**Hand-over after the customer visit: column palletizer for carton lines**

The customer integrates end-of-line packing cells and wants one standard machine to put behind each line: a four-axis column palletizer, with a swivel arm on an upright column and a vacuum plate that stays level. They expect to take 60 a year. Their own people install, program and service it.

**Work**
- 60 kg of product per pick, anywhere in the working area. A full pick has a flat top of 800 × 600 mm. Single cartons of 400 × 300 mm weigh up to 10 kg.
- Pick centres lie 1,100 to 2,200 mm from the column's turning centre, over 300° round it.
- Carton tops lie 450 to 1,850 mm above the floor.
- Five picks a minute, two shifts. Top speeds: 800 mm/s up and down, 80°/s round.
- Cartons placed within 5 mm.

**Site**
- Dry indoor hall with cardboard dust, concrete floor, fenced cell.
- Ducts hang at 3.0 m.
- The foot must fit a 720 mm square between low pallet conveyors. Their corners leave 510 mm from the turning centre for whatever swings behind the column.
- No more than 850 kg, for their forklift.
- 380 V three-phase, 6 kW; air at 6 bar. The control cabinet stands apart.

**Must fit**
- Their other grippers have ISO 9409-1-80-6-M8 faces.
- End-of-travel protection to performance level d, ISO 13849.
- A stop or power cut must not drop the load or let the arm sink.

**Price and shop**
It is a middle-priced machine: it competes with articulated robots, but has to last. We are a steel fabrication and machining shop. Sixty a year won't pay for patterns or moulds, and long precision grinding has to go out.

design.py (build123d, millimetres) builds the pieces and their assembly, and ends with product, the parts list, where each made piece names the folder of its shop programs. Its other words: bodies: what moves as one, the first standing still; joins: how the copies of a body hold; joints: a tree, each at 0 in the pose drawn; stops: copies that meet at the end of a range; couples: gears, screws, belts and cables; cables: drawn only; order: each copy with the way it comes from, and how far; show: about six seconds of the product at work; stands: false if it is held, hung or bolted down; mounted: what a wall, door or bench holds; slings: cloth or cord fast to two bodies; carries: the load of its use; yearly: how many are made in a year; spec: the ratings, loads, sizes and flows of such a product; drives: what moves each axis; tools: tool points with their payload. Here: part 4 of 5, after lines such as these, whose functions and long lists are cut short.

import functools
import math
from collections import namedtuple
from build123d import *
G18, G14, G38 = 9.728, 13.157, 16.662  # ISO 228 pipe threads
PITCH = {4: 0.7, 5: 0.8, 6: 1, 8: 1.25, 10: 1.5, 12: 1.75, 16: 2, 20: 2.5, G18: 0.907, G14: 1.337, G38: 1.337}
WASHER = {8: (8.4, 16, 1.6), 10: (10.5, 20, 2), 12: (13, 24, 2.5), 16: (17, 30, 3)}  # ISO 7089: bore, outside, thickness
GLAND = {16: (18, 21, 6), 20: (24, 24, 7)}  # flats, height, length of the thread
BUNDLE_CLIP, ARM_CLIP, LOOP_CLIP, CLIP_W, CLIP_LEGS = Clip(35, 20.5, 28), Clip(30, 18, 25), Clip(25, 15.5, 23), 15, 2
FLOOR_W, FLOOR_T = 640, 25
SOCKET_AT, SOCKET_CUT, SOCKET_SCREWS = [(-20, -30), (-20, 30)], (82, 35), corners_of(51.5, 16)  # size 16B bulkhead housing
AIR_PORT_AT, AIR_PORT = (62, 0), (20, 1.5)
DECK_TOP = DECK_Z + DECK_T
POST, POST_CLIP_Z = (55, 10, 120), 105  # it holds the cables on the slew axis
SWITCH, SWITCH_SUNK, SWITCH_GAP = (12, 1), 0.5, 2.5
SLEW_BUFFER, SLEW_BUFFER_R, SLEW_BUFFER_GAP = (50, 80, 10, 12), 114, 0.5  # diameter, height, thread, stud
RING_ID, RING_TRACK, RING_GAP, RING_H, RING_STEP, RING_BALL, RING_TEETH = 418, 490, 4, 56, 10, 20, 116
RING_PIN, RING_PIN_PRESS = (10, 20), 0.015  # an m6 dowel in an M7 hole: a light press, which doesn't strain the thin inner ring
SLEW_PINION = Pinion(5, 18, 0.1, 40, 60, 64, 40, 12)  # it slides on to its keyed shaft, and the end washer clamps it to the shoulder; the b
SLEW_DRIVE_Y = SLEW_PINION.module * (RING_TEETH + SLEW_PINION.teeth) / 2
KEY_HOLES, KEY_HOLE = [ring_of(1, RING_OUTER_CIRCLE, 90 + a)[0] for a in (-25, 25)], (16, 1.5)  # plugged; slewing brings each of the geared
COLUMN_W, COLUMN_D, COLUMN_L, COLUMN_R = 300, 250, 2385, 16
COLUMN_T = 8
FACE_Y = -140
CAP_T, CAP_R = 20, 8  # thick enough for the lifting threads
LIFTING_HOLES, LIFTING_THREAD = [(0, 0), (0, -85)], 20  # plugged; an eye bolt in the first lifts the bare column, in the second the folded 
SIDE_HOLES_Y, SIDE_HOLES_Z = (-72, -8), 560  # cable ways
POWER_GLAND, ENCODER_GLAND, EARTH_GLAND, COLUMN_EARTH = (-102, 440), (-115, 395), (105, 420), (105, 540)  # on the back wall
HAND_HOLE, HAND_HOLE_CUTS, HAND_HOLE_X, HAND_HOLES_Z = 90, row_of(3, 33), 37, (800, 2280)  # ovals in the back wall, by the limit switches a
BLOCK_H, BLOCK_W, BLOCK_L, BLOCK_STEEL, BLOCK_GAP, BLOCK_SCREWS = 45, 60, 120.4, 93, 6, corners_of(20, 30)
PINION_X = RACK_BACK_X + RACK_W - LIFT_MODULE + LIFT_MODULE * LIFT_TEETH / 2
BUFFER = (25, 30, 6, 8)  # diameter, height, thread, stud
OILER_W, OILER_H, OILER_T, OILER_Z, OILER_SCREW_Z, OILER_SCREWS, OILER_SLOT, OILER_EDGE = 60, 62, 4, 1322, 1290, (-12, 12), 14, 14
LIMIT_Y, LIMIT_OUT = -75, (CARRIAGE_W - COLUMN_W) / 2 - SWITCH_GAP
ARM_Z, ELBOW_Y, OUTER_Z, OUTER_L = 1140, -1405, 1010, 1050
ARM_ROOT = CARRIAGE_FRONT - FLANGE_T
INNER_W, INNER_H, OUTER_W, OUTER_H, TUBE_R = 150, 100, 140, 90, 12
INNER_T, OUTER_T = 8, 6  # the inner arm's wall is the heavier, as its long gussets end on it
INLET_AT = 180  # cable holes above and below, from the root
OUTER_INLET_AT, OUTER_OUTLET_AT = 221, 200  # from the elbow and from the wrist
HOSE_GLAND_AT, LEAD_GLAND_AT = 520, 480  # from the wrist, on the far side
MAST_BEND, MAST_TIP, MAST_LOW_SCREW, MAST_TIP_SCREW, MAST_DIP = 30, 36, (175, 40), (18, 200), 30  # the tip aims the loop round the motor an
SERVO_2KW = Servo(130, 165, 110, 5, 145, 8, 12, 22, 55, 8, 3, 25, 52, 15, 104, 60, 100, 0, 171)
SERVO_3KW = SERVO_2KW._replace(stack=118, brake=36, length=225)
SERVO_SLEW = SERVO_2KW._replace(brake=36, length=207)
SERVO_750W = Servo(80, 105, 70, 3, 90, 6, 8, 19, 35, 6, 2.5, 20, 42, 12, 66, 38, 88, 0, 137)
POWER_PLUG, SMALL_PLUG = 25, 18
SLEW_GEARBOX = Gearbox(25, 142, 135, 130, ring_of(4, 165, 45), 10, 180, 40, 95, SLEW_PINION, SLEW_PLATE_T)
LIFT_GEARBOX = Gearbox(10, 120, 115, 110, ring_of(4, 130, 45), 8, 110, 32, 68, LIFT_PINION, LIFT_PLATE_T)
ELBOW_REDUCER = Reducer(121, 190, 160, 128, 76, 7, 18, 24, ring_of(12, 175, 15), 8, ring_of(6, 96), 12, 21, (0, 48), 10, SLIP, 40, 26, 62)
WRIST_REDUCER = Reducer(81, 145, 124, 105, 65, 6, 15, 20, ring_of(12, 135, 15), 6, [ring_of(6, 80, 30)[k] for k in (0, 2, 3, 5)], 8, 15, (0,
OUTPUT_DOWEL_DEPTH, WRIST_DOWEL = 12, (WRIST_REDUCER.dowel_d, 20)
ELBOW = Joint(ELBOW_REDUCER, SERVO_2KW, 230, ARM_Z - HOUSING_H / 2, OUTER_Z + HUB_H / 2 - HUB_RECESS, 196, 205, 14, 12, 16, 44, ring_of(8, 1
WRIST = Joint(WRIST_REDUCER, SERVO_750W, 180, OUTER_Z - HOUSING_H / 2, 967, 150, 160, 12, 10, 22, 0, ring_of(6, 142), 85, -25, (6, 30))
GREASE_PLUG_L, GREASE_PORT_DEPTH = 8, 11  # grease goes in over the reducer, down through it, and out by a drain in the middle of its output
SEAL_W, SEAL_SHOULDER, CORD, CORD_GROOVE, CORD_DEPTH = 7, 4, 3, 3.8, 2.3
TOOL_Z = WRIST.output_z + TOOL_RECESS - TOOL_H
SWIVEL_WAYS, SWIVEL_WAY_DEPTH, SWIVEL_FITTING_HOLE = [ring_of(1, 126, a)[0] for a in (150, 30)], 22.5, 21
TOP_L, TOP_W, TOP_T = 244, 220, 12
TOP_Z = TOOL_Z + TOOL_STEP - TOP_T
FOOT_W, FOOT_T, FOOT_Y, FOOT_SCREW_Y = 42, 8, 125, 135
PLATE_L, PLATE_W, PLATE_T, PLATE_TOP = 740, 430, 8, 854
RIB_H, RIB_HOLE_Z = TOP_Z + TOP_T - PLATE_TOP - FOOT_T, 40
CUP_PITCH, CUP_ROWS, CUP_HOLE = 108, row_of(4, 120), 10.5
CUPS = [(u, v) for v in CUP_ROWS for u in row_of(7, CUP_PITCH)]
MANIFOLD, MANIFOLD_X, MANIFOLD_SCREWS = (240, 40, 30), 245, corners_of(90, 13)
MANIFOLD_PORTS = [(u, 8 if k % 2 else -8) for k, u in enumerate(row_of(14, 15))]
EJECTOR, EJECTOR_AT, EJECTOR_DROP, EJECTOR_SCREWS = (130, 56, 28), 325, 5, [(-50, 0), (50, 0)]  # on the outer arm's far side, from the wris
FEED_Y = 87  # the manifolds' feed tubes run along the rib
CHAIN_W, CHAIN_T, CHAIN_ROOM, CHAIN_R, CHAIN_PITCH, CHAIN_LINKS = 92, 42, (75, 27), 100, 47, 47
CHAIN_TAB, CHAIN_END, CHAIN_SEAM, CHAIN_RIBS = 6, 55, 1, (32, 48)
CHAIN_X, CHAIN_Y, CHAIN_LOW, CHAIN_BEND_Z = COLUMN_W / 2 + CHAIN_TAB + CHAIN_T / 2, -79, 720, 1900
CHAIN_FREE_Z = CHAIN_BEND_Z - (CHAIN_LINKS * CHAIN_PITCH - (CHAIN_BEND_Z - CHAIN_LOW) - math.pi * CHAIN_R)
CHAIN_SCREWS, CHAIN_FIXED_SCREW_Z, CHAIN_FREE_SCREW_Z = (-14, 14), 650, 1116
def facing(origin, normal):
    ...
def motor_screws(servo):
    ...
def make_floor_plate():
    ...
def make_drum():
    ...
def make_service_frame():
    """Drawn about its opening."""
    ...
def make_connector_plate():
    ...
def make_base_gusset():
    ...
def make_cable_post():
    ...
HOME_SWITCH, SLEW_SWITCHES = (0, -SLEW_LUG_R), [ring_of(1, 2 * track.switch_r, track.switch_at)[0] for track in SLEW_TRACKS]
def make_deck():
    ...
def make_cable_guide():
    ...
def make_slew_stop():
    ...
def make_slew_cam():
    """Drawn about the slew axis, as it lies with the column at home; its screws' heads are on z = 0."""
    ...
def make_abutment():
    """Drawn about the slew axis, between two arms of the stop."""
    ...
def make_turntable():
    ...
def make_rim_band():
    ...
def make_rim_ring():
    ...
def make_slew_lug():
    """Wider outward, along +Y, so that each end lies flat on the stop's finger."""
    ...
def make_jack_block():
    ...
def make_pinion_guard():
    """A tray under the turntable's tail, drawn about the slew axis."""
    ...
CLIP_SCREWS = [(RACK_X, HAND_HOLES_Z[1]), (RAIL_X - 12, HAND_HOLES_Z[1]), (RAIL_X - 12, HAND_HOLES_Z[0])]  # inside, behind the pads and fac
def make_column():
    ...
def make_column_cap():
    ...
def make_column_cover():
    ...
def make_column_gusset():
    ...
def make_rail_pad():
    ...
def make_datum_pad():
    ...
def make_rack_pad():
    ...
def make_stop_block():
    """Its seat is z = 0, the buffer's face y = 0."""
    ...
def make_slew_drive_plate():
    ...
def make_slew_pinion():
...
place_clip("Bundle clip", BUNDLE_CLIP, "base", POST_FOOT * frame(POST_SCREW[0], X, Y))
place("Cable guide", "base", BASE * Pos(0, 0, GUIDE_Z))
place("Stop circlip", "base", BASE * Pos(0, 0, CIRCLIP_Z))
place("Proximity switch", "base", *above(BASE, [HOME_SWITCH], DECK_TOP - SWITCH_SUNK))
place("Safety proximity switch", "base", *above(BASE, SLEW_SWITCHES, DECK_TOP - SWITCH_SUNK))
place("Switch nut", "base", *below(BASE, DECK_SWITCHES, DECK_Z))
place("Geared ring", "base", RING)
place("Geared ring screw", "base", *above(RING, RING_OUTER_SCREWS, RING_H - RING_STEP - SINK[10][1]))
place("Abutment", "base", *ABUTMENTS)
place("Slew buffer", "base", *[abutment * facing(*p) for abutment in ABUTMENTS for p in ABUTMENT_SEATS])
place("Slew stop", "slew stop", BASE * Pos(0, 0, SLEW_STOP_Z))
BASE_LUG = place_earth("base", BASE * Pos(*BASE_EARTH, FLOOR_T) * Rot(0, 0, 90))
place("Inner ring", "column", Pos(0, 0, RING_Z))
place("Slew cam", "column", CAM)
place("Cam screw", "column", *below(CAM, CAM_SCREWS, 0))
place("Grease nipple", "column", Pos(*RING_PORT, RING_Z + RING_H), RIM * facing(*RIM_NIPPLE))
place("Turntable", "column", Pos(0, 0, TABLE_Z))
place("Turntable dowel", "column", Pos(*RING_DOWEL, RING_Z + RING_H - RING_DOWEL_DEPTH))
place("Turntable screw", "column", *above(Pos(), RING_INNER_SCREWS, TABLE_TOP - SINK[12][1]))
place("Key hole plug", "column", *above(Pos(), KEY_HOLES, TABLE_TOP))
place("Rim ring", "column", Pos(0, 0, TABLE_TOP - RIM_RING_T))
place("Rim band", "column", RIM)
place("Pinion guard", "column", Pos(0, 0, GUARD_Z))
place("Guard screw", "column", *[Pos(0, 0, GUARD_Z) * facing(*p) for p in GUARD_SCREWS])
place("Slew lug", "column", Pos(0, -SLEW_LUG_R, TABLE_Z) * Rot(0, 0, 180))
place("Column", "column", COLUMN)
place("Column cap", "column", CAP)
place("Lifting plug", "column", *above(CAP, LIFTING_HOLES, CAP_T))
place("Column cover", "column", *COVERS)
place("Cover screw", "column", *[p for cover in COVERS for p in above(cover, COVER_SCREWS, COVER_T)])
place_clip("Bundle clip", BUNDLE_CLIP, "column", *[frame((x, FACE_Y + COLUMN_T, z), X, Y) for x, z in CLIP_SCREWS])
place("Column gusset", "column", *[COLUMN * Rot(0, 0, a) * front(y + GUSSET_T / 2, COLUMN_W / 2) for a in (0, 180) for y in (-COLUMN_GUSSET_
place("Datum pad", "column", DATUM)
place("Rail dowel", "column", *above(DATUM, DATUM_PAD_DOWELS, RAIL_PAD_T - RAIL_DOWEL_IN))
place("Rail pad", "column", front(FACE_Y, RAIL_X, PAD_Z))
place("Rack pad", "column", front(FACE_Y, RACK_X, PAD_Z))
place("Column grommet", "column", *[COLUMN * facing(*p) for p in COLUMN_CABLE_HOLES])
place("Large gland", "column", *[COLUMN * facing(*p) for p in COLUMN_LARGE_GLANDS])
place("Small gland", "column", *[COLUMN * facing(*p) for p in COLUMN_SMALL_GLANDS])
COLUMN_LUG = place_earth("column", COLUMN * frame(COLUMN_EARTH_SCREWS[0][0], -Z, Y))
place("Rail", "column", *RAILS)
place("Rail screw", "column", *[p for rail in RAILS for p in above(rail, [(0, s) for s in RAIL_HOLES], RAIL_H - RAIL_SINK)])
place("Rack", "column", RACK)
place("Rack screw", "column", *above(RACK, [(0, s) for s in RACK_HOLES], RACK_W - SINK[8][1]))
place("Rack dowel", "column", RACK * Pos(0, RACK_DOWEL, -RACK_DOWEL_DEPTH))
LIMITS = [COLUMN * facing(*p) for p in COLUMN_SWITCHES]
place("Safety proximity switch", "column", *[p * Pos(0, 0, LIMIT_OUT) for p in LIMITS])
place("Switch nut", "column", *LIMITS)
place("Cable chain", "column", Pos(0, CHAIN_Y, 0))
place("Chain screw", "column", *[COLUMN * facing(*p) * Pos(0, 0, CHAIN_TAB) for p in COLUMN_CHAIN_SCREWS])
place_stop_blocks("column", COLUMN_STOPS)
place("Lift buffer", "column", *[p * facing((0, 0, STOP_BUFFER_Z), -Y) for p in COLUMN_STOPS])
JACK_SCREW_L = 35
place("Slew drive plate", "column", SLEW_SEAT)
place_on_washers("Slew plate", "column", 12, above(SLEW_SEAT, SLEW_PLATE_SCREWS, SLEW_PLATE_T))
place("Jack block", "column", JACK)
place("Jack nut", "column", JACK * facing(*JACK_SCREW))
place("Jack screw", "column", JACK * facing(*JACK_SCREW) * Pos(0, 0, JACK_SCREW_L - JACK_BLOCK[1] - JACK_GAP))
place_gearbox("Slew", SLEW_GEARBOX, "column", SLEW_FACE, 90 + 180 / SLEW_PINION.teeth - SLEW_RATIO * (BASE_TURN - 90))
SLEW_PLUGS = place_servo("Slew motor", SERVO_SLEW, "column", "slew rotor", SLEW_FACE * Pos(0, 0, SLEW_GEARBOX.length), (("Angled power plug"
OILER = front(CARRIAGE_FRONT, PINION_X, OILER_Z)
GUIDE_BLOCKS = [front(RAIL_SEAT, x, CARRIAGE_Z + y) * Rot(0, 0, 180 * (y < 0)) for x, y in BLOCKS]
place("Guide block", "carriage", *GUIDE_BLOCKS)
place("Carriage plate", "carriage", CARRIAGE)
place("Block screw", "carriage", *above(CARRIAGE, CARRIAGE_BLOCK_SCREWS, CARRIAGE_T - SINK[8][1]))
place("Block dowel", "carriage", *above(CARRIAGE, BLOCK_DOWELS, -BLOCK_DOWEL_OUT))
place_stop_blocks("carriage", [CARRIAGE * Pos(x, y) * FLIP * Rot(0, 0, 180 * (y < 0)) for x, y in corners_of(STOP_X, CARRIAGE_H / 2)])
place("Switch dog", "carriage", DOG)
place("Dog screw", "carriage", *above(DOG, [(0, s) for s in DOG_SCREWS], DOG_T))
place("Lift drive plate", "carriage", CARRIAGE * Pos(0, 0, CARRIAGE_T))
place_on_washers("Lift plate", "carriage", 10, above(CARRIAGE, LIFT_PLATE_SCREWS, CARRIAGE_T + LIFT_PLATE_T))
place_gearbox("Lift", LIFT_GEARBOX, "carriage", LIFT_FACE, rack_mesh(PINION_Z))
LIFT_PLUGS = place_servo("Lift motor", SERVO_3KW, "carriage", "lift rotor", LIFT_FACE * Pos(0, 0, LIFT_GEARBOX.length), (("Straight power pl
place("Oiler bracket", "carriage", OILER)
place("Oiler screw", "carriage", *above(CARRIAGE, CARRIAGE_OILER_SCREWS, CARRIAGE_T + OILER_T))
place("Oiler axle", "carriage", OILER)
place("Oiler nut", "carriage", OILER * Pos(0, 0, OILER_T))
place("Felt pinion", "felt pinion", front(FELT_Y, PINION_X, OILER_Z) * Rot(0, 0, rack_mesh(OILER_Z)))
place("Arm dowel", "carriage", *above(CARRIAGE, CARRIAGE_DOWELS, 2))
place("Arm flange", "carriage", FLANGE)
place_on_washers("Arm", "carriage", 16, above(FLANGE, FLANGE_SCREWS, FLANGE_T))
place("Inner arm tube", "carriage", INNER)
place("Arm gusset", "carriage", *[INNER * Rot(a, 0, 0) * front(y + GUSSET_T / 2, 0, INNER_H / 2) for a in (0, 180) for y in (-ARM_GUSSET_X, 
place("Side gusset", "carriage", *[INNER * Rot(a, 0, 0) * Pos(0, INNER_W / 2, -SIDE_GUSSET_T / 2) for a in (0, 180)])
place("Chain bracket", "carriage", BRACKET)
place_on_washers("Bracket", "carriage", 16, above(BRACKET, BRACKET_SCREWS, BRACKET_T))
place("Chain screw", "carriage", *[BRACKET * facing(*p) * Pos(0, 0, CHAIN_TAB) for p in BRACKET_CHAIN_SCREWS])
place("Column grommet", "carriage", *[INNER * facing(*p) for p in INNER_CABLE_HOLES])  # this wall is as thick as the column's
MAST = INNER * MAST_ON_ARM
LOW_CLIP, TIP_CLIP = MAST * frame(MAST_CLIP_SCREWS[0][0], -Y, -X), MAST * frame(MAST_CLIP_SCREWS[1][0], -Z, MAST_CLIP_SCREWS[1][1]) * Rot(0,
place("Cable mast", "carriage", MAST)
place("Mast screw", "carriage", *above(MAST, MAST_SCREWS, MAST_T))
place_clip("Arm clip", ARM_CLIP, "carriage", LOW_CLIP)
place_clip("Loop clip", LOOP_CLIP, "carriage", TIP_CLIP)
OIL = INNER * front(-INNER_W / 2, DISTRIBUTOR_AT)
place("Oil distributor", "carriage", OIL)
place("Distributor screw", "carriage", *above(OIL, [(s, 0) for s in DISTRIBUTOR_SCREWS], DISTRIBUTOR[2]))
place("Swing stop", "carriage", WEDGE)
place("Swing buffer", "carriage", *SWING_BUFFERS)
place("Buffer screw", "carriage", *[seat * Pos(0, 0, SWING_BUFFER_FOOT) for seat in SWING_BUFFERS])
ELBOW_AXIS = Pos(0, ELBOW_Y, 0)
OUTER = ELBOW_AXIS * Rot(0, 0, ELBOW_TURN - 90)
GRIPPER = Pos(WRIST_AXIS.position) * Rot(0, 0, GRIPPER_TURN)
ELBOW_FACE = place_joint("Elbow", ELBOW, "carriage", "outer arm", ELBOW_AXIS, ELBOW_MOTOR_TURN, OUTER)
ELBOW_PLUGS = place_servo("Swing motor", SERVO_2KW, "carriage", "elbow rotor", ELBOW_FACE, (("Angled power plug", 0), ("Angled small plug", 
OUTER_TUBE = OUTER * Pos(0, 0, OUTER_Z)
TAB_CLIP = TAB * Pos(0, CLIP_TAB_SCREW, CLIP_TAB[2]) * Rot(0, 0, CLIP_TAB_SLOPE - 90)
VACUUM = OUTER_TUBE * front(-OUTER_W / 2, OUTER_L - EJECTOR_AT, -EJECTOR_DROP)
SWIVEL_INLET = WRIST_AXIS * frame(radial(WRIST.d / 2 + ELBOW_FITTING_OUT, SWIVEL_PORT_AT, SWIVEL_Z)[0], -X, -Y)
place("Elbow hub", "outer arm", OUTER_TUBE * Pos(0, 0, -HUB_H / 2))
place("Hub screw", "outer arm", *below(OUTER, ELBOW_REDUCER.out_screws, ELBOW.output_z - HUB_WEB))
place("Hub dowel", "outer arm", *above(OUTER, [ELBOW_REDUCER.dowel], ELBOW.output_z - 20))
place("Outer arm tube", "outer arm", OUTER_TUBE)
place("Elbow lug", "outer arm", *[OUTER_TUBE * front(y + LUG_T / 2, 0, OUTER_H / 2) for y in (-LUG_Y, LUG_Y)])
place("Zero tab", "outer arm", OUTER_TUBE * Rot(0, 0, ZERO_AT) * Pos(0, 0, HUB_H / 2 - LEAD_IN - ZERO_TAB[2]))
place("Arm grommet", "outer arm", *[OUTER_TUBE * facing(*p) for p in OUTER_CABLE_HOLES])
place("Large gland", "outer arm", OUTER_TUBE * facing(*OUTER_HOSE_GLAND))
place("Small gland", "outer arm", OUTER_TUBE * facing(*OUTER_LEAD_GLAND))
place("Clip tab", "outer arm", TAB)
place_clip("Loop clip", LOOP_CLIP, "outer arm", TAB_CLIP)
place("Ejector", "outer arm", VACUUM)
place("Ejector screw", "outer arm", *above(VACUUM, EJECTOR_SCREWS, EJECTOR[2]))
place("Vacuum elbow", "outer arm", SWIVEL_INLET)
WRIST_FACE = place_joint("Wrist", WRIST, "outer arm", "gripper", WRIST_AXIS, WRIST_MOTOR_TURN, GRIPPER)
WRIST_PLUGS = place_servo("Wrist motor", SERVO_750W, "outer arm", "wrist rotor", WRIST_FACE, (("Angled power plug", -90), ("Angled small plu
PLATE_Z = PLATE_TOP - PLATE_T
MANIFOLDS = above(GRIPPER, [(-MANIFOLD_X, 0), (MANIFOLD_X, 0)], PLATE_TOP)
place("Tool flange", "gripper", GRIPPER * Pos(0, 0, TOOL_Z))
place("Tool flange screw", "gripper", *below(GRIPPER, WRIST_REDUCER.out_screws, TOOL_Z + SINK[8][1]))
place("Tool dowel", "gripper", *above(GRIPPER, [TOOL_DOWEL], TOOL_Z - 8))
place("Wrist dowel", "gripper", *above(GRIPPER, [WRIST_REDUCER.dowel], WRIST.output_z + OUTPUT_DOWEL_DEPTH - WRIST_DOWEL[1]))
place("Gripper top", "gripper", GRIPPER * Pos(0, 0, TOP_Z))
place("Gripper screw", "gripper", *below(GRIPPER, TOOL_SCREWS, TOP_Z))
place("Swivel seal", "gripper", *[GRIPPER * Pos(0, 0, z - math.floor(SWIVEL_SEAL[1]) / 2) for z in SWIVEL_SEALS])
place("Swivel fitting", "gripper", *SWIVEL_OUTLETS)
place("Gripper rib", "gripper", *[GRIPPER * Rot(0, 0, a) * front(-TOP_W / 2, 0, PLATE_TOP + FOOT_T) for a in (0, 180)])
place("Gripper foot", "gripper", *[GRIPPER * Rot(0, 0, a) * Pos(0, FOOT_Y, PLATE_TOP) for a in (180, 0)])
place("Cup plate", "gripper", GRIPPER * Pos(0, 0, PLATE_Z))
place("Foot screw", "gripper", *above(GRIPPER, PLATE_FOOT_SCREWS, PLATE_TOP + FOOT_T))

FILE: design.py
place("Foot washer", "gripper", *below(GRIPPER, PLATE_FOOT_SCREWS, PLATE_Z))
place("Foot nut", "gripper", *below(GRIPPER, PLATE_FOOT_SCREWS, PLATE_Z - WASHER[8][2]))
place("Cup", "gripper", *above(GRIPPER, CUPS, PLATE_Z))
place("Cup stem", "gripper", *above(GRIPPER, CUPS, PLATE_Z))
place("Cup fitting", "gripper", *above(GRIPPER, CUPS, PLATE_TOP))
place("Manifold", "gripper", *MANIFOLDS)
place("Manifold fitting", "gripper", *[p for m in MANIFOLDS for p in above(m, MANIFOLD_PORTS, MANIFOLD[2])])
place("Feed fitting", "gripper", *[m * facing(*MANIFOLD_INLET) for m in MANIFOLDS])
place("End plug", "gripper", *[m * facing(*p) for m in MANIFOLDS for p in MANIFOLD_ENDS])
place("Port plug", "gripper", *[m * facing(*p) for m in MANIFOLDS for p in MANIFOLD_FRONT])
place("Plate screw", "gripper", *below(GRIPPER, PLATE_UNIT_SCREWS, PLATE_Z))


# ================================================================ cables and tubes
# A way is a list of corners: (body, point, radius of the bend there).
def way(body, radius, *points, on=Pos()):
    return [(body, point(on, *p), radius) for p in points]


def beside(corners, offset):
    """The same way, for one cable of a bundle."""
    offset, lane = Vector(offset), []
    runs = [(b[1] - a[1]).normalized() for a, b in zip(corners, corners[1:])]
    for (body, p, radius), before, after in zip(corners, runs[:1] + runs, runs + runs[-1:]):
        middle, turn = before + after, after - before * before.dot(after)
        mitred = offset - before * (offset.dot(middle) / before.dot(middle))
        lane.append((body, p + mitred, radius - (offset.dot(turn.normalized()) if turn.length > 1e-6 else 0)))
        offset = mitred - after * mitred.dot(after)
    return lane


def cable(d, finish, corners):
    """Straights and arcs along a way."""
    runs = [b[1] - a[1] for a, b in zip(corners, corners[1:])]
    halves = [0, *(math.tan(math.radians(a.get_angle(b)) / 2) for a, b in zip(runs, runs[1:])), 0]
    wants = [c[2] * h for c, h in zip(corners, halves)]
    through = [(corners[0][0], corners[0][1], runs[0])]
    for k, (body, p, radius) in enumerate(corners[1:-1], 1):
        if halves[k] > 1e-3:
            reach = wants[k] * min(1, runs[k - 1].length / (wants[k - 1] + wants[k]), runs[k].length / (wants[k] + wants[k + 1]))
            through += [(body, p - runs[k - 1].normalized() * reach, runs[k - 1]), (body, p + runs[k].normalized() * reach, runs[k])]
        else:
            through.append((body, p, runs[k]))
    through.append((corners[-1][0], corners[-1][1], runs[-1]))
    kept = through[:1] + [b for a, b in zip(through, through[1:]) if (b[1] - a[1]).length > 1]
    return {"d": d, "finish": finish, "through": [[body, [round(v, 2) for v in p], [round(v, 4) for v in run.normalized()]] for body, p, run in kept]}


def from_connector(socket, across, radius, up=0):
    x, y = SOCKET_AT[socket]
    return way("base", radius, (x + across, y + up, -8), (x + across, y + up, -45), on=PANEL)


def in_bundle(lane):
    """From the post's clip up through the slewing ring to the column's top, and down again to its last clip."""
    across, up = LANES[lane]
    return beside(BUNDLE, point(BASE, across, 0, up))


def through_chain(hole_y, lane_y, after, offset):
    """Out of the column's side, along the chain and on."""
    out = (CHAIN_X, lane_y, CHAIN_LOW - CHAIN_END)
    before = way("column", 45, (75, hole_y, SIDE_HOLES_Z), (CHAIN_X, hole_y, SIDE_HOLES_Z), (CHAIN_X, lane_y, CHAIN_FIXED_SCREW_Z - 5), out)
    loop = way("column", CHAIN_R, out, (CHAIN_X, lane_y, CHAIN_BEND_Z + CHAIN_R), (CHAIN_X + 2 * CHAIN_R, lane_y, CHAIN_BEND_Z + CHAIN_R))
    end = way("carriage", CHAIN_R, (CHAIN_X + 2 * CHAIN_R, lane_y, CHAIN_FREE_SCREW_Z))
    return beside(before[::-1], offset)[::-1] + beside(loop + end + after, offset)[1:]


def into_angled(body, plug, radius, lead):
    return way(body, radius, (PLUG_TAIL + lead, 0, PLUG_KNEE), (PLUG_TAIL, 0, PLUG_KNEE), on=plug)


def over_to_encoder(body, plug, low):
    """Up beside the encoder's plug, from low under its socket, and over into it."""
    return way(body, 21, (-low, 0, PLUG_KNEE + 42), (PLUG_TAIL + 21, 0, PLUG_KNEE + 42), on=plug) + into_angled(body, plug, 21, 21)


POWER, ENCODER, LIGHT_POWER, SIGNAL, SENSOR, EARTH, AIR, BRANCH, OIL_TUBE = 10.5, 7, 8, 6, 4, 5, 10, 6, 4
BLACK, BLUE, PALE, GREEN_YELLOW = "black rubber", "#1f7fd0 plastic", "white plastic", "#9bbf2a plastic"
# The bundle in the column: slewing twists the 2.1 m between its first two clips, by 77 degrees a metre
CLIP_Y, BUNDLE_LOW = FACE_Y + COLUMN_T + BUNDLE_CLIP.height, FLOOR_T + 37
RISE_X, FALL_X = (x - BUNDLE_CLIP.screw_at for x, z in CLIP_SCREWS[:2])
BUNDLE_R, BUNDLE_TOP = (FALL_X - RISE_X) / 2, HAND_HOLES_Z[1] + CLIP_W
BUNDLE = (way("base", 50, (0, 130, BUNDLE_LOW), (0, 0, BUNDLE_LOW), on=BASE) + way("base", 300, (0, 0, FLOOR_T + POST_CLIP_Z + 25))
          + way("column", 300, (RISE_X, CLIP_Y, HAND_HOLES_Z[1] - 25)) + way("column", BUNDLE_R, (RISE_X, CLIP_Y, BUNDLE_TOP + BUNDLE_R), (FALL_X, CLIP_Y, BUNDLE_TOP + BUNDLE_R))
          + way("column", 60, (FALL_X, CLIP_Y, HAND_HOLES_Z[0] - 35)))
LANES = {"slew": (1, 7), "lift": (-4, -11.5), "elbow": (12, 0.5), "wrist": (-1, -2.5), "slew encoder": (10, 9.5), "lift encoder": (11, -8.5), "elbow encoder": (-14, 0), "wrist encoder": (5, -13),
         "air": (-9.5, 8), "signal": (-8, -4), "earth": (6, -4.5), "top limit": (-14, -6), "upper slow": (-4, 14.5), "lower slow": (4.5, 14.5), "bottom limit": (-6, 1.5)}
ARM_LANE, LIFT_LANE, FREE_X, INLET_Y = -87, -52, CHAIN_X + 2 * CHAIN_R, ARM_ROOT - INLET_AT
ARM_LANES = {"elbow": (3.5, -8), "elbow encoder": (10, -2), "wrist": (-4.5, 9), "wrist encoder": (3.8, 8), "signal": (4, 1), "air": (-4, 0)}
LOOP_LANES = {"wrist": (-4.5, 4), "wrist encoder": (3.8, 3), "signal": (4, -4), "air": (-4, -5)}


def through_clip(body, seat, radius, *along):
    """Points on the line of a loop clip's bundle."""
    return way(body, radius, *[(-LOOP_CLIP.screw_at, y, LOOP_CLIP.height) for y in along], on=seat)


TO_ELBOW = (way("carriage", 150, (FREE_X, ARM_LANE, 1080), (322, -160, 1000), (230, -275, 948), (120, -365, 958)) + way("carriage", 48, (0, INLET_Y, 1035), (0, INLET_Y, ARM_Z))
            + way("carriage", 48, (*MAST_RISER, -INNER_H / 2), (*MAST_RISER, MAST_LOW_SCREW[1] + CLIP_W / 2), on=MAST))
TO_WRIST = (way("carriage", 60, (*MAST_RISER, 90), (*MAST_RISER, 190), (92, 120, 245), on=MAST) + through_clip("carriage", TIP_CLIP, 90, 50, 0, -60)
            + way("carriage", 110, (104, -208, 1280), (-18, -182, 1158), on=ELBOW_AXIS) + through_clip("outer arm", TAB_CLIP, 80, 48, 0) + through_clip("outer arm", TAB_CLIP, 50, -22)
            + way("outer arm", 40, (OUTER_INLET_AT + 16, 0, OUTER_Z - 5), (OUTER_L - HOSE_GLAND_AT - 100, 0, OUTER_Z),
                  (OUTER_L - OUTER_OUTLET_AT, 0, OUTER_Z), (OUTER_L - OUTER_OUTLET_AT, -90, OUTER_Z), on=OUTER))
HOSE_ARCH = way("carriage", 33, (-88, INLET_Y + 14, 1032), (-88, INLET_Y + 14, 1215), (-60, INLET_Y + 10, 1300), (0, INLET_Y, 1210), (0, INLET_Y, ARM_Z))
TO_LIFT = way("carriage", 120, (FREE_X, LIFT_LANE, 1070), (324, -150, 985), (250, -250, 926), (200, -380, 928))


def to_elbow(lane):
    return in_bundle(lane) + through_chain(SIDE_HOLES_Y[0], ARM_LANE, TO_ELBOW, (*ARM_LANES[lane], 0))


def in_loop(lane):
    return beside(TO_WRIST, (*LOOP_LANES[lane], 0))


def air_hose():
    """It leaves the bundle under the inner arm, and arches over a gusset into the arm's top."""
    run = to_elbow("air")
    return way("base", 40, (*AIR_PORT_AT, -10), (*AIR_PORT_AT, -45), on=PANEL) + run[:-4] + HOSE_ARCH + run[-2:] + to_ejector("air", OUTER_HOSE_GLAND, 32)


def to_lift(lane, offset, plug, lead):
    run = in_bundle(lane) + through_chain(SIDE_HOLES_Y[1], LIFT_LANE, TO_LIFT, offset)
    return run + way("carriage", 35, (0, 0, PLUG_STRAIGHT + lead), (0, 0, PLUG_STRAIGHT), on=plug)


def through_gland(lane, gland):
    """Down the column's front wall, and out of its back wall."""
    x, z = gland
    return in_bundle(lane) + way("column", 40, (x, CLIP_Y, z + 80), (x, CLIP_Y + 10, z), (x, FACE_Y + COLUMN_D + 60, z))


def into_limit(switch):
    tail = LIMIT_OUT - SWITCH_L
    return way("column", 20, (0, 0, tail - 30), (0, 0, tail), on=switch)


def to_deck_switch(across, up, *points):
    """The last point is the switch's."""
    tail = DECK_TOP - SWITCH_SUNK - SWITCH_L
    return from_connector(1, across, 25, up) + way("base", 25, *[(*p, tail - 35) for p in points], (*points[-1], tail), on=BASE)


def into_lug(body, lug):
    return way(body, 15, (TERMINAL_REACH + 30, 0, TERMINAL_TUBE / 2), (TERMINAL_REACH, 0, TERMINAL_TUBE / 2), on=lug)


def round_wrist(plug, reach, z):
    """Behind the wrist housing and up to a plug."""
    p = point(plug, PLUG_TAIL + reach, 0, PLUG_KNEE)
    return way("outer arm", 26, (OUTER_L - OUTER_OUTLET_AT + 4, -135 - reach / 3, z), on=OUTER) + way("outer arm", 26, (p.X, p.Y, z)) + into_angled("outer arm", plug, 26, reach)


def into_ejector(port, radius, lead):
    side, y, d = EJECTOR_PORTS[port]
    return way("outer arm", radius, *[(side * (EJECTOR[0] / 2 + x), y, EJECTOR[2] / 2) for x in (EJECTOR_PORT_L + lead, EJECTOR_PORT_L / 2)], on=VACUUM)


def to_ejector(port, gland, radius):
    """Round the elbow, out of the outer arm by its gland, and back to the wall."""
    x, y, z = gland[0]
    out = y - GLAND[20][1] - radius
    return in_loop(port)[:-2] + way("outer arm", radius, (x, 0, z), (x, out, z), (x + 1.6 * radius, out, z), on=OUTER_TUBE) + into_ejector(port, radius, 15)


def wrapped(d, corners):
    """The spiral wrap on a free length of a bundle."""
    return cable(d, BLACK, corners)


def cup_tube(u, v):
    """From a cup over to its port. The middle cups of the outer rows go through a rib's hole."""
    side = 1 if u > 0 or u == 0 and v in CUP_ROWS[1::2] else -1
    outer = abs(v) > FOOT_Y
    rank = 2 * round(abs(u) / CUP_PITCH) - 1 + outer if u else 0
    ports = sorted((p for p in MANIFOLD_PORTS if p[1] * v > 0), key=lambda p: side * p[0])
    x, y = side * MANIFOLD_X + ports[rank][0], ports[rank][1]
    start, end, low = PLATE_TOP + CUP_FITTING_H - 4, PLATE_TOP + MANIFOLD[2] + FITTING_H - 4, TOP_Z - 6
    hole = PLATE_TOP + FOOT_T + RIB_HOLE_Z
    if u == 0 and outer:
        points = [(u, v, hole + 14), (side * 75, v * 0.78, hole + 12), (side * 93, v * 0.42, hole + 14), (x, y, low)]
    elif u == 0:
        points = [(u, v, low - 8), (side * 70, v * 0.8, low - 8), (x, y, low)]
    elif abs(u) < TOP_L / 2 and not outer:
        points = [(u, v, low - 4), (x, y, low)]
    else:
        top = low + 10 + 6 * outer
        points = [(u, v, top - 4), ((u + x) / 2, (v + y) / 2, top + 8), (x, y, top - 4)] if outer else [(u, v, top), (x, y, top)]
    return cable(BRANCH, BLUE, way("gripper", 45 if outer and u else 26, (u, v, start), *points, (x, y, end), on=GRIPPER))


def vacuum_tube(k, side):
    """From the tool flange down, along the rib and into a manifold."""
    (x, y), z, tip = SWIVEL_WAYS[k], PLATE_TOP + MANIFOLD[2] / 2, MANIFOLD[1] / 2 + FEED_FITTING_H
    points = (x, y, TOOL_Z + TOOL_SHOULDER - FEED_FITTING_H + 4), (x, y, z), (x + side * 30, FEED_Y, z), (side * MANIFOLD_X, FEED_Y, z), (side * MANIFOLD_X, tip - 4, z)
    return cable(AIR, BLUE, way("gripper", 36, *points, on=GRIPPER))


def oil_tube(outlet, points, end):
    start = way("carriage", 20, *[(DISTRIBUTOR_OUTLETS[outlet], DISTRIBUTOR[1] / 2 + y, DISTRIBUTOR[2] / 2) for y in (14, 45)], on=OIL)
    return cable(OIL_TUBE, PALE, start + way("carriage", 60, *points) + end)


def into_block(k, lead):
    return way("carriage", 25, *[(0, BLOCK_L / 2 + NIPPLE_L + y, NIPPLE_Z) for y in (lead, 0)], on=GUIDE_BLOCKS[k])


# The cabinet stands apart and is left out; its two plugs and the air hose meet the base at the back.
# 3 x 380 V, through main switch, 20 A breaker and the two contactors of the safety controller, to four servo drives with safe torque off; power connector, 40 A a pin:
#   slew drive, 7 A, 21 A peak, with a braking resistor for 1 kJ: 4 x 2.5 + 2 x 0.75 mm2 to the slew motor and its brake
#   lift drive, 9 A, 27 A peak, with a braking resistor for 5 kJ: 4 x 2.5 + 2 x 0.75 mm2 to the lift motor and its brake
#   elbow drive, 7 A, 21 A peak, with a braking resistor for 300 J: 4 x 2.5 mm2 to the elbow motor
#   wrist drive, 3 A, 9 A peak: 4 x 1 mm2 to the wrist motor
#   Each brake takes 24 V, 0.9 A, from its drive's brake output by the signal connector.
#   Elbow and wrist have no brake: a drive that trips shorts its motor through resistors, which give 130 and 30 N m at the joint at most.
# Earth: 6 mm2 from the power connector to a screw on the base and one on the column; each arm is earthed by the fourth core of the motor that it carries, through bare seats.
# 5 V, 0.2 A, from each drive, with a 3.6 V backup cell; signal connector: one screened cable to each absolute encoder; the safety controller reads the slew's, the lift's and the elbow's too
# 24 V supply with a 4 A fuse and a buffer for 2 s; signal connector: home switch to an input, ejector's suction and blow-off valves from two outputs (0.1 A each; current shuts the first and opens the second),
#   its vacuum switch to an input, and each of the six safety switches, by four cores, to two inputs of the safety controller (20 mA each)
# The safety switches all work in one sense: both outputs are on in air and go off at the dog or cam, so a broken lead reads as a trip. None is ever bridged.
#   From a slow-down switch on, the safety controller's speed monitor lets the speed fall with the way that is left, to 100 mm or 10 degrees a second at the range's end.
#   Too much speed there, a final limit, a stop button, the gate switch on the fence or a mains failure stops the robot: the drives slow down at the rate that the load allows,
#   on what their link stores, and hold until both brakes are shut; then the contactors open. If a drive trips, the brakes fall in at once. A key lets an axis creep off its final limit.
#   At 137 degrees on the elbow's encoder the safety controller must take the torque off that drive within 30 ms, before the arm meets the buffers, which end the swing.
#   The gate's lock opens only with current, which it gets once slew, lift and elbow read standstill and the wrist has had time to run down.
# Air, 6 bar: base port, 10 mm hose, ejector; vacuum: 12 mm tube, the wrist's swivel, two 10 mm tubes, both manifolds and 28 cups, kept by the ejector's check valve.
#   A cup that meets no carton shuts its own flow check valve. The threads of cups and elbow take sealant, the other fittings have their sealing rings.
# All cables are robot grade, for chains and for twist of 180 degrees a metre, and are tied to the combs at both ends of the chain.
CABLES = [
    cable(POWER, BLACK, from_connector(0, 30, 40) + through_gland("slew", POWER_GLAND) + way("column", 35, (POWER_GLAND[0], SLEW_DRIVE_Y, POWER_GLAND[1])) + into_angled("column", SLEW_PLUGS[0], 35, 0)[1:]),
    cable(ENCODER, BLACK, from_connector(1, 22, 40) + through_gland("slew encoder", ENCODER_GLAND) + way("column", 25, (-122, SLEW_DRIVE_Y, ENCODER_GLAND[1])) + over_to_encoder("column", SLEW_PLUGS[1], 110)),
    cable(POWER, BLACK, from_connector(0, -24, 40) + to_lift("lift", (0, -4, 0), LIFT_PLUGS[0], 38)),
    cable(ENCODER, BLACK, from_connector(1, -24, 40) + to_lift("lift encoder", (0, 5.5, 0), LIFT_PLUGS[1], 55)),
    cable(POWER, BLACK, from_connector(0, 12, 40) + to_elbow("elbow") + way("carriage", 36, (MAST_RISER[0], MAST_RISER[1] - 8, 90), on=MAST) + into_angled("carriage", ELBOW_PLUGS[0], 36, 42)),
    cable(ENCODER, BLACK, from_connector(1, -12, 40) + to_elbow("elbow encoder") + way("carriage", 21, (40, 190, 85), (42, 109, 170), (42, 109, 273), on=MAST) + into_angled("carriage", ELBOW_PLUGS[1], 21, 21)),
    cable(LIGHT_POWER, BLACK, from_connector(0, -6, 40) + to_elbow("wrist") + in_loop("wrist") + round_wrist(WRIST_PLUGS[0], 30, OUTER_Z + 18)),
    cable(ENCODER, BLACK, from_connector(1, -2, 40) + to_elbow("wrist encoder") + in_loop("wrist encoder") + round_wrist(WRIST_PLUGS[1], 42, OUTER_Z + 4)),
    cable(SIGNAL, BLACK, from_connector(1, 8, 40) + to_elbow("signal") + to_ejector("signal", OUTER_LEAD_GLAND, 20)),
    cable(AIR, BLUE, air_hose()),
    *[cable(SENSOR, BLACK, from_connector(1, across, 25, -10) + in_bundle(lane) + way("column", 25, (FALL_X, CLIP_Y, z), (RISE_X, CLIP_Y, z)) + into_limit(switch))
      for across, lane, z, switch in zip((16, 22), ("bottom limit", "lower slow"), (680, 710), LIMITS)],
    *[cable(SENSOR, BLACK, from_connector(1, across, 25, -10) + in_bundle(lane)[:4] + way("column", 25, (RISE_X, CLIP_Y, HAND_HOLES_Z[1] + 45), (RISE_X + 10, LIMIT_Y + y, HAND_HOLES_Z[1] + 90)) + into_limit(switch))
      for across, lane, y, switch in zip((28, 34), ("upper slow", "top limit"), (10, 0), LIMITS[2:])],
    *[cable(SENSOR, BLACK, to_deck_switch(*route)) for route in ((-22, -10, (90, 0), HOME_SWITCH), (-28, -10, SLEW_SWITCHES[0]), (-34, -10, SLEW_SWITCHES[1]))],
    cable(EARTH, GREEN_YELLOW, from_connector(0, 2, 20) + into_lug("base", BASE_LUG)),
    cable(EARTH, GREEN_YELLOW, from_connector(0, -34, 25) + through_gland("earth", EARTH_GLAND) + way("column", 20, (EARTH_GLAND[0], FACE_Y + COLUMN_D + 60, EARTH_GLAND[1] + 40)) + into_lug("column", COLUMN_LUG)),
    wrapped(ARM_CLIP.d, way("carriage", 0, (FREE_X, ARM_LANE, CHAIN_FREE_Z - CHAIN_END)) + TO_ELBOW[:5] + way("carriage", 0, (0, INLET_Y, ARM_Z - INNER_H / 2 + 10))),
    wrapped(CHAIN_ROOM[1], through_chain(SIDE_HOLES_Y[0], ARM_LANE, [], (0, 0, 0))[:4]),
    wrapped(AIR + 3, to_elbow("air")[-6:-4] + HOSE_ARCH[:2]),
    wrapped(20, way("carriage", 0, (FREE_X, LIFT_LANE, CHAIN_FREE_Z - CHAIN_END)) + TO_LIFT),
    wrapped(ARM_CLIP.d, way("carriage", 0, (*MAST_RISER, -10), on=MAST) + TO_ELBOW[-1:]),
    wrapped(LOOP_CLIP.d, TO_WRIST[:-4] + way("outer arm", 0, (OUTER_INLET_AT + 2, 0, OUTER_Z + OUTER_H / 2 - 12), on=OUTER)),
    *[cup_tube(u, v) for u, v in CUPS],
    cable(VACUUM_TUBE, BLUE, into_ejector("vacuum", 100, 40)[::-1] + way("outer arm", 100, *[(ELBOW_FITTING_L + x, 0, ELBOW_FITTING_H) for x in (40, -5)], on=SWIVEL_INLET)),
    *[vacuum_tube(k, side) for k, side in enumerate((-1, 1))],
    oil_tube(0, [(-72, -270, 1400)], into_block(3, 70)),
    oil_tube(1, [(-68, -280, 1345), (PINION_X, -275, OILER_Z)], way("carriage", 0, (0, 0, 12), on=OILER)),
    oil_tube(2, [(-70, -290, 1350), (-45, -215, 1392), (60, -205, 1392)], into_block(2, 40)),
    oil_tube(3, [(-125, -470, 1215), (-110, -400, 1000), (-70, -262, 900), (-75, -250, 745)], into_block(0, 45)),
    oil_tube(4, [(-130, -490, 1215), (-100, -330, 1005), (60, -290, 995), (105, -270, 900), (112, -250, 680)], into_block(1, 90)),
]

# ================================================================ the product
def placed(name, shape):
    return [location * shape for body, location in PLACES[name]]


def named(name, body=None):
    return [f"{name}-{k}" for k, (on, location) in enumerate(PLACES[name], 1) if body in (None, on)]


SCREWS = {  # ISO 4762, class 12.9, set with medium thread locker: thread, length
    "Panel screw": (6, 12), "Earth screw": (6, 10), "Slew plate screw": (12, 40), "Lift plate screw": (10, 30), "Jack screw": (8, JACK_SCREW_L),
    "Connector screw": (4, 10), "Geared ring screw": (10, 50), "Buffer screw": (6, 16), "Turntable screw": (12, 30), "Rail screw": (8, 25),
    "Rack screw": (8, 35), "Chain screw": (5, 12), "Stop screw": (8, 50), "Slew gearbox screw": (10, 25), "Lift gearbox screw": (8, 20),
    "Clip screw": (6, 8), "Cover screw": (6, 10), "Guard screw": (6, 12), "Elbow draw screw": ELBOW.draw, "Wrist draw screw": WRIST.draw, "Slew motor screw": (8, 30),
    "Swing motor screw": (8, 30), "Lift motor screw": (8, 30), "Wrist motor screw": (6, 20), "Block screw": (8, 20), "Dog screw": (6, 16),
    "Oiler screw": (6, 16), "Arm screw": (16, 40), "Bracket screw": (16, 45), "Distributor screw": (5, 25), "Elbow reducer screw": (8, 40),
    "Elbow adapter screw": (8, 20), "Wrist reducer screw": (6, 30), "Wrist adapter screw": (6, 16), "Hub screw": (12, 40), "Tool flange screw": (8, 35),
    "Gripper screw": (8, 25), "Foot screw": (8, 30), "Plate screw": (6, 16), "Mast screw": (6, 12), "Ejector screw": (5, 35),
}

if __name__ == "__main__":
    assembly = Compound(children=[
        *placed("Floor plate", make_floor_plate()),  # Floor plate
        *placed("Drum", make_drum()),  # Drum
        *placed("Service frame", make_service_frame()),  # Service frame
        *placed("Connector plate", make_connector_plate()),  # Connector plate
        *placed("Panel screw", make_cap_screw(*SCREWS["Panel screw"])),  # Panel screw
        *placed("Earth lug", make_earth_lug()),  # Earth lug
        *placed("Earth screw", make_cap_screw(*SCREWS["Earth screw"])),  # Earth screw
        *placed("Base gusset", make_base_gusset()),  # Base gusset
        *placed("Deck", make_deck()),  # Deck
        *placed("Cable post", make_cable_post()),  # Cable post
        *placed("Cable guide", make_cable_guide()),  # Cable guide
        *placed("Bundle clip", make_clip(BUNDLE_CLIP)),  # Bundle clip
        *placed("Arm clip", make_clip(ARM_CLIP)),  # Arm clip
        *placed("Loop clip", make_clip(LOOP_CLIP)),  # Loop clip
        *placed("Clip screw", make_cap_screw(*SCREWS["Clip screw"])),  # Clip screw
        *placed("Anchor stud", make_anchor_stud()),  # Anchor stud
        *placed("Anchor washer", make_ring(*WASHER[16])),  # Anchor washer
        *placed("Anchor nut", make_nut(16, 24, 14.8)),  # Anchor nut
        *placed("Power connector", make_connector()),  # Power connector
        *placed("Signal connector", make_connector()),  # Signal connector
        *placed("Connector screw", make_cap_screw(*SCREWS["Connector screw"])),  # Connector screw
        *placed("Air port", make_air_port()),  # Air port
        *placed("Proximity switch", make_proximity_switch()),  # Proximity switch
        *placed("Safety proximity switch", make_proximity_switch()),  # Safety proximity switch
        *placed("Switch nut", make_nut(12, 18, 6)),  # Switch nut
        *placed("Geared ring", make_geared_ring()),  # Geared ring
        *placed("Geared ring screw", make_cap_screw(*SCREWS["Geared ring screw"])),  # Geared ring screw
        *placed("Slew stop", make_slew_stop()),  # Slew stop
        *placed("Stop circlip", make_external_circlip_ring()),  # Stop circlip
        *placed("Abutment", make_abutment()),  # Abutment
        *placed("Slew buffer", make_buffer(*SLEW_BUFFER)),  # Slew buffer
        *placed("Swing stop", make_swing_stop()),  # Swing stop
        *placed("Swing buffer", make_swing_buffer()),  # Swing buffer
        *placed("Buffer screw", make_cap_screw(*SCREWS["Buffer screw"])),  # Buffer screw
        *placed("Inner ring", make_inner_ring()),  # Inner ring
        *placed("Slew cam", make_slew_cam()),  # Slew cam
        *placed("Cam screw", make_countersunk_screw(5, 12)),  # Cam screw
        *placed("Grease nipple", make_grease_nipple()),  # Grease nipple
        *placed("Turntable", make_turntable()),  # Turntable
        *placed("Turntable screw", make_cap_screw(*SCREWS["Turntable screw"])),  # Turntable screw
        *placed("Turntable dowel", make_pin(*RING_PIN)),  # Turntable dowel
        *placed("Key hole plug", make_screw_plug(KEY_HOLE[0], 21, 8, 12)),  # Key hole plug
        *placed("Rim ring", make_rim_ring()),  # Rim ring
        *placed("Rim band", make_rim_band()),  # Rim band
        *placed("Pinion guard", make_pinion_guard()),  # Pinion guard
        *placed("Guard screw", make_cap_screw(*SCREWS["Guard screw"])),  # Guard screw
        *placed("Slew lug", make_slew_lug()),  # Slew lug
        *placed("Column", make_column()),  # Column
        *placed("Column cap", make_column_cap()),  # Column cap
        *placed("Lifting plug", make_set_screw(LIFTING_THREAD, CAP_T, 10)),  # Lifting plug
        *placed("Column cover", make_column_cover()),  # Column cover
        *placed("Cover screw", make_cap_screw(*SCREWS["Cover screw"])),  # Cover screw
        *placed("Column gusset", make_column_gusset()),  # Column gusset
        *placed("Rail pad", make_rail_pad()),  # Rail pad
        *placed("Datum pad", make_datum_pad()),  # Datum pad
        *placed("Rail dowel", make_pin(8, 18)),  # Rail dowel
        *placed("Rack pad", make_rack_pad()),  # Rack pad
        *placed("Column grommet", make_grommet(COLUMN_T)),  # Column grommet
        *placed("Large gland", make_gland(20, POWER)),  # Large gland
        *placed("Small gland", make_gland(16, ENCODER)),  # Small gland
        *placed("Rail", make_rail()),  # Rail
        *placed("Rail screw", make_cap_screw(*SCREWS["Rail screw"])),  # Rail screw
        *placed("Rack", make_rack()),  # Rack
        *placed("Rack screw", make_cap_screw(*SCREWS["Rack screw"])),  # Rack screw
        *placed("Rack dowel", make_pin(8, 45)),  # Rack dowel
        *placed("Cable chain", make_cable_chain()),  # Cable chain
        *placed("Chain screw", make_cap_screw(*SCREWS["Chain screw"])),  # Chain screw
        *placed("Stop block", make_stop_block()),  # Stop block
        *placed("Stop screw", make_cap_screw(*SCREWS["Stop screw"])),  # Stop screw
        *placed("Lift buffer", make_buffer(*BUFFER)),  # Lift buffer
        *placed("Slew drive plate", make_slew_drive_plate()),  # Slew drive plate
        *placed("Slew plate washer", make_ring(*WASHER[12])),  # Slew plate washer
        *placed("Slew plate screw", make_cap_screw(*SCREWS["Slew plate screw"])),  # Slew plate screw
        *placed("Jack block", make_jack_block()),  # Jack block
        *placed("Jack screw", make_cap_screw(*SCREWS["Jack screw"])),  # Jack screw
        *placed("Jack nut", make_nut(8, 13, 6.8)),  # Jack nut
        *placed("Slew gearbox case", make_gearbox_case(SLEW_GEARBOX)),  # Slew gearbox case
        *placed("Slew gearbox input", make_gearbox_input(SLEW_GEARBOX)),  # Slew gearbox input
        *placed("Slew gearbox output", make_gearbox_output(SLEW_GEARBOX)),  # Slew gearbox output
        *placed("Slew gearbox screw", make_cap_screw(*SCREWS["Slew gearbox screw"])),  # Slew gearbox screw
        *placed("Slew pinion", make_slew_pinion()),  # Slew pinion
        *placed("End washer", make_end_washer()),  # End washer
        *placed("Pinion screw", make_countersunk_screw(10, 25)),  # Pinion screw
        *placed("Slew motor housing", make_servo_housing(SERVO_SLEW)),  # Slew motor housing
        *placed("Slew motor stator", make_servo_stator(SERVO_SLEW)),  # Slew motor stator
        *placed("Slew motor bearing", make_servo_bearing(SERVO_SLEW)),  # Slew motor bearing
        *placed("Slew motor brake", make_servo_brake(SERVO_SLEW)),  # Slew motor brake
        *placed("Slew motor encoder", make_servo_encoder(SERVO_SLEW)),  # Slew motor encoder
        *placed("Slew motor rotor", make_servo_rotor(SERVO_SLEW)),  # Slew motor rotor
        *placed("Slew motor screw", make_cap_screw(*SCREWS["Slew motor screw"])),  # Slew motor screw
        *placed("Swing motor housing", make_servo_housing(SERVO_2KW)),  # Swing motor housing
        *placed("Swing motor stator", make_servo_stator(SERVO_2KW)),  # Swing motor stator
        *placed("Swing motor bearing", make_servo_bearing(SERVO_2KW)),  # Swing motor bearing
        *placed("Swing motor encoder", make_servo_encoder(SERVO_2KW)),  # Swing motor encoder
        *placed("Swing motor rotor", make_servo_rotor(SERVO_2KW)),  # Swing motor rotor
        *placed("Swing motor screw", make_cap_screw(*SCREWS["Swing motor screw"])),  # Swing motor screw
        *placed("Angled power plug", make_plug(POWER_PLUG, True)),  # Angled power plug
        *placed("Angled small plug", make_plug(SMALL_PLUG, True)),  # Angled small plug
        *placed("Guide block", make_guide_block()),  # Guide block
        *placed("Carriage plate", make_carriage_plate()),  # Carriage plate
        *placed("Block screw", make_cap_screw(*SCREWS["Block screw"])),  # Block screw
        *placed("Block dowel", make_pin(8, 30)),  # Block dowel
        *placed("Switch dog", make_switch_dog()),  # Switch dog
        *placed("Dog screw", make_cap_screw(*SCREWS["Dog screw"])),  # Dog screw
        *placed("Lift drive plate", make_lift_drive_plate()),  # Lift drive plate
        *placed("Lift plate washer", make_ring(*WASHER[10])),  # Lift plate washer
        *placed("Lift plate screw", make_cap_screw(*SCREWS["Lift plate screw"])),  # Lift plate screw
        *placed("Lift gearbox case", make_gearbox_case(LIFT_GEARBOX)),  # Lift gearbox case
        *placed("Lift gearbox input", make_gearbox_input(LIFT_GEARBOX)),  # Lift gearbox input
        *placed("Lift gearbox output", make_gearbox_output(LIFT_GEARBOX)),  # Lift gearbox output
        *placed("Lift gearbox screw", make_cap_screw(*SCREWS["Lift gearbox screw"])),  # Lift gearbox screw
        *placed("Lift pinion", make_lift_pinion()),  # Lift pinion
        *placed("Lift motor housing", make_servo_housing(SERVO_3KW)),  # Lift motor housing
        *placed("Lift motor stator", make_servo_stator(SERVO_3KW)),  # Lift motor stator
        *placed("Lift motor bearing", make_servo_bearing(SERVO_3KW)),  # Lift motor bearing
        *placed("Lift motor brake", make_servo_brake(SERVO_3KW)),  # Lift motor brake
        *placed("Lift motor encoder", make_servo_encoder(SERVO_3KW)),  # Lift motor encoder
        *placed("Lift motor rotor", make_servo_rotor(SERVO_3KW)),  # Lift motor rotor
        *placed("Lift motor screw", make_cap_screw(*SCREWS["Lift motor screw"])),  # Lift motor screw
        *placed("Straight power plug", make_plug(POWER_PLUG, False)),  # Straight power plug
        *placed("Straight small plug", make_plug(SMALL_PLUG, False)),  # Straight small plug
        *placed("Oiler bracket", make_oiler_bracket()),  # Oiler bracket
        *placed("Oiler screw", make_cap_screw(*SCREWS["Oiler screw"])),  # Oiler screw
        *placed("Oiler axle", make_oiler_axle()),  # Oiler axle
        *placed("Oiler nut", make_lock_nut(10, 16, 8.4)),  # Oiler nut
        *placed("Felt pinion", make_felt_pinion()),  # Felt pinion
        *placed("Arm dowel", make_pin(10, 30)),  # Arm dowel
        *placed("Arm flange", make_arm_flange()),  # Arm flange
        *placed("Arm washer", make_ring(*WASHER[16])),  # Arm washer
        *placed("Arm screw", make_cap_screw(*SCREWS["Arm screw"])),  # Arm screw
        *placed("Inner arm tube", make_inner_arm_tube()),  # Inner arm tube
        *placed("Arm gusset", make_arm_gusset()),  # Arm gusset
        *placed("Side gusset", make_side_gusset()),  # Side gusset
        *placed("Chain bracket", make_chain_bracket()),  # Chain bracket
        *placed("Bracket washer", make_ring(*WASHER[16])),  # Bracket washer
        *placed("Bracket screw", make_cap_screw(*SCREWS["Bracket screw"])),  # Bracket screw
        *placed("Arm grommet", make_grommet(OUTER_T)),  # Arm grommet
        *placed("Oil distributor", make_oil_distributor()),  # Oil distributor
        *placed("Distributor screw", make_cap_screw(*SCREWS["Distributor screw"])),  # Distributor screw
        *placed("Cable mast", make_cable_mast()),  # Cable mast
        *placed("Mast screw", make_cap_screw(*SCREWS["Mast screw"])),  # Mast screw
        *placed("Elbow housing", make_elbow_housing()),  # Elbow housing
        *placed("Grease plug", make_grease_plug()),  # Grease plug
        *placed("Drain plug", make_screw_plug(G18, 14, 5, 8)),  # Drain plug
        *placed("Elbow reducer case", make_reducer_case(ELBOW_REDUCER)),  # Elbow reducer case
        *placed("Elbow reducer bearing", make_main_bearing(ELBOW_REDUCER)),  # Elbow reducer bearing
        *placed("Elbow reducer output", make_reducer_output(ELBOW_REDUCER)),  # Elbow reducer output
        *placed("Elbow input gear", make_input_gear(ELBOW)),  # Elbow input gear
        *placed("Elbow draw screw", make_cap_screw(*SCREWS["Elbow draw screw"])),  # Elbow draw screw
        *placed("Elbow reducer screw", make_cap_screw(*SCREWS["Elbow reducer screw"])),  # Elbow reducer screw
        *placed("Elbow O ring", make_o_ring(o_ring_bore(ELBOW_REDUCER))),  # Elbow O ring
        *placed("Elbow adapter", make_elbow_adapter()),  # Elbow adapter
        *placed("Elbow shaft seal", make_shaft_seal(ELBOW_REDUCER.hub, ELBOW_REDUCER.seal)),  # Elbow shaft seal
        *placed("Elbow adapter screw", make_cap_screw(*SCREWS["Elbow adapter screw"])),  # Elbow adapter screw
        *placed("Elbow hub", make_elbow_hub()),  # Elbow hub
        *placed("Hub screw", make_cap_screw(*SCREWS["Hub screw"])),  # Hub screw
        *placed("Hub dowel", make_pin(10, 30)),  # Hub dowel
        *placed("Outer arm tube", make_outer_arm_tube()),  # Outer arm tube
        *placed("Elbow lug", make_elbow_lug()),  # Elbow lug
        *placed("Zero tab", make_zero_tab()),  # Zero tab
        *placed("Clip tab", make_clip_tab()),  # Clip tab
        *placed("Wrist housing", make_wrist_housing()),  # Wrist housing
        *placed("Wrist reducer case", make_reducer_case(WRIST_REDUCER)),  # Wrist reducer case
        *placed("Wrist reducer bearing", make_main_bearing(WRIST_REDUCER)),  # Wrist reducer bearing
        *placed("Wrist reducer output", make_reducer_output(WRIST_REDUCER)),  # Wrist reducer output
        *placed("Wrist input gear", make_input_gear(WRIST)),  # Wrist input gear
        *placed("Wrist draw screw", make_cap_screw(*SCREWS["Wrist draw screw"])),  # Wrist draw screw
        *placed("Wrist reducer screw", make_cap_screw(*SCREWS["Wrist reducer screw"])),  # Wrist reducer screw
        *placed("Wrist O ring", make_o_ring(o_ring_bore(WRIST_REDUCER))),  # Wrist O ring
        *placed("Wrist adapter", make_wrist_adapter()),  # Wrist adapter
        *placed("Wrist shaft seal", make_shaft_seal(WRIST_REDUCER.hub, WRIST_REDUCER.seal)),  # Wrist shaft seal
        *placed("Wrist adapter screw", make_cap_screw(*SCREWS["Wrist adapter screw"])),  # Wrist adapter screw
        *placed("Wrist motor housing", make_servo_housing(SERVO_750W)),  # Wrist motor housing
        *placed("Wrist motor stator", make_servo_stator(SERVO_750W)),  # Wrist motor stator
        *placed("Wrist motor bearing", make_servo_bearing(SERVO_750W)),  # Wrist motor bearing
        *placed("Wrist motor encoder", make_servo_encoder(SERVO_750W)),  # Wrist motor encoder
        *placed("Wrist motor rotor", make_servo_rotor(SERVO_750W)),  # Wrist motor rotor
        *placed("Wrist motor screw", make_cap_screw(*SCREWS["Wrist motor screw"])),  # Wrist motor screw
        *placed("Tool flange", make_tool_flange()),  # Tool flange
        *placed("Tool flange screw", make_cap_screw(*SCREWS["Tool flange screw"])),  # Tool flange screw
        *placed("Tool dowel", make_pin(8, 24)),  # Tool dowel
        *placed("Wrist dowel", make_pin(*WRIST_DOWEL)),  # Wrist dowel
        *placed("Swivel seal", make_swivel_seal()),  # Swivel seal
        *placed("Swivel fitting", make_push_in_fitting(G18, AIR, 17, FEED_FITTING_H, 6)),  # Swivel fitting
        *placed("Vacuum elbow", make_push_in_elbow()),  # Vacuum elbow
        *placed("Gripper top", make_gripper_top()),  # Gripper top
        *placed("Gripper screw", make_cap_screw(*SCREWS["Gripper screw"])),  # Gripper screw
        *placed("Gripper rib", make_gripper_rib()),  # Gripper rib
        *placed("Gripper foot", make_gripper_foot()),  # Gripper foot
        *placed("Cup plate", make_cup_plate()),  # Cup plate
        *placed("Foot screw", make_cap_screw(*SCREWS["Foot screw"])),  # Foot screw
        *placed("Foot washer", make_ring(*WASHER[8])),  # Foot washer
        *placed("Foot nut", make_lock_nut(8, 13, 6.8)),  # Foot nut
        *placed("Cup", make_cup()),  # Cup
        *placed("Cup stem", make_cup_stem()),  # Cup stem
        *placed("Cup fitting", make_cup_fitting()),  # Cup fitting
        *placed("Manifold", make_manifold()),  # Manifold
        *placed("Manifold fitting", make_push_in_fitting(G18, BRANCH, 13, FITTING_H, 6)),  # Manifold fitting
        *placed("Feed fitting", make_push_in_fitting(G14, AIR, 17, FEED_FITTING_H, 7)),  # Feed fitting
        *placed("End plug", make_screw_plug(G38, 22, 8, 9)),  # End plug
        *placed("Port plug", make_screw_plug(G18, 14, 5, 7)),  # Port plug
        *placed("Ejector", make_ejector()),  # Ejector
        *placed("Ejector screw", make_cap_screw(*SCREWS["Ejector screw"])),  # Ejector screw
        *placed("Plate screw", make_cap_screw(*SCREWS["Plate screw"])),  # Plate screw
    ])


OFF_WHITE, BLACKENED, BLACK_ANODISED, BLACK_PAINT = "#deddd6 paint", "blackened steel", "black anodised", "black paint"
S235, S355, C45, ALLOY_STEEL, ALUMINIUM = "mild steel S235", "structural steel S355", "steel C45", "alloy steel 42CrMo4", "aluminium 6061-T6"


def made(material, finish, *names):
    return {name: {"folder": name.lower().replace(" ", "_"), "material": material, "finish": finish} for name in names}


def bought(what, material, finish, grams, threads=(), **more):
    return {"bought": what, "material": material, "finish": finish, "grams": grams, **({"threads": list(threads)} if threads else {}), **more}


def thread(d, start, end, male=False, pitch=None):
    return {"male": male, "d": d, "pitch": pitch or PITCH[d], "from": list(start), "to": list(end)}


def threads(d, points, start, end):
    return [thread(d, (x, y, start), (x, y, end)) for x, y in points]


def stud(d, start, end, pitch=None):
    return [thread(d, (0, 0, start), (0, 0, end), True, pitch)]


def servo_pieces(name, what, servo, grams):
    sockets = [thread(d, (tip, 0, z), (tip - PLUG_NUT, 0, z), True, 1) for d, tip, z in servo_sockets(servo)]
    centre = threads(servo.screw, [(0, 0)], -servo.shaft_l, motor_thread_depth(servo) - servo.shaft_l)
    parts = {"housing": ("aluminium", BLACK_PAINT, 0.27, sockets), "stator": ("electrical steel and copper", "copper", 0.43), "rotor": ("steel and magnets", "steel", 0.24, centre),
             "bearing": ("bearing steel", "ground steel", 0.02), "encoder": ("FR4 and plastic", "green plastic", 0.02)}
    pieces = {f"{name} {part}": bought(what, material, finish, round(share * grams), *more) for part, (material, finish, share, *more) in parts.items()}
    return pieces | ({f"{name} brake": bought(what, "steel and copper", "zinc steel", 1400)} if servo.brake else {})


def gearbox_pieces(name, box, rating, case, output):
    what = f"planetary gearbox, frame {box.frame}, {box.ratio} to 1, {rating}, with keyed input hub"
    holes = threads(box.screw, box.screws, 0, 2 * box.screw) + threads(8, motor_screws(SERVO_2KW), box.length, box.length - 20)
    return {f"{name} gearbox case": bought(what, "steel and aluminium", BLACK_PAINT, case, holes),
            f"{name} gearbox output": bought(what, "alloy steel", "ground steel", output, threads(10, [(0, 0)], -box.shaft_l, 22 - box.shaft_l)),
            f"{name} gearbox input": bought(what, "alloy steel", "steel", 500)}


def reducer_pieces(name, joint, rating, case, bearing, output, gear):
    r = joint.reducer
    what = f"cycloidal reducer, two-stage, {r.od} mm, {r.ratio} to 1, {rating} N m, with main bearings and input gear"
    return {f"{name} reducer case": bought(what, "alloy steel", BLACKENED, case), f"{name} reducer bearing": bought(what, "bearing steel", "ground steel", bearing),
            f"{name} reducer output": bought(what, "alloy steel", BLACKENED, output, threads(r.out_screw, r.out_screws, 0, r.out_depth) + threads(G18, [(0, 0)], 0, GREASE_PORT_DEPTH)),
            f"{name} input gear": bought(what, "case-hardened steel", "ground steel", gear),
            f"{name} O ring": {"bought": f"ORING {o_ring_bore(r)}x{CORD}"},
            f"{name} shaft seal": bought(f"rotary shaft seal {r.hub} x {r.seal} x {SEAL_W}, type A, nbr", "rubber", "black rubber", 22)}


def plug_piece(d, what):
    return bought(f"keyed {what}, IP67", "zinc", BLACK_PAINT, 4 * d, [thread(d, (0, 0, -PLUG_NUT), (0, 0, 0), pitch=1)])


SLEWING_RING = f"slewing ring, sealed four-point ball bearing, raceway {RING_TRACK}, bore {RING_ID}, outer gear module {SLEW_PINION.module} with {RING_TEETH} teeth"
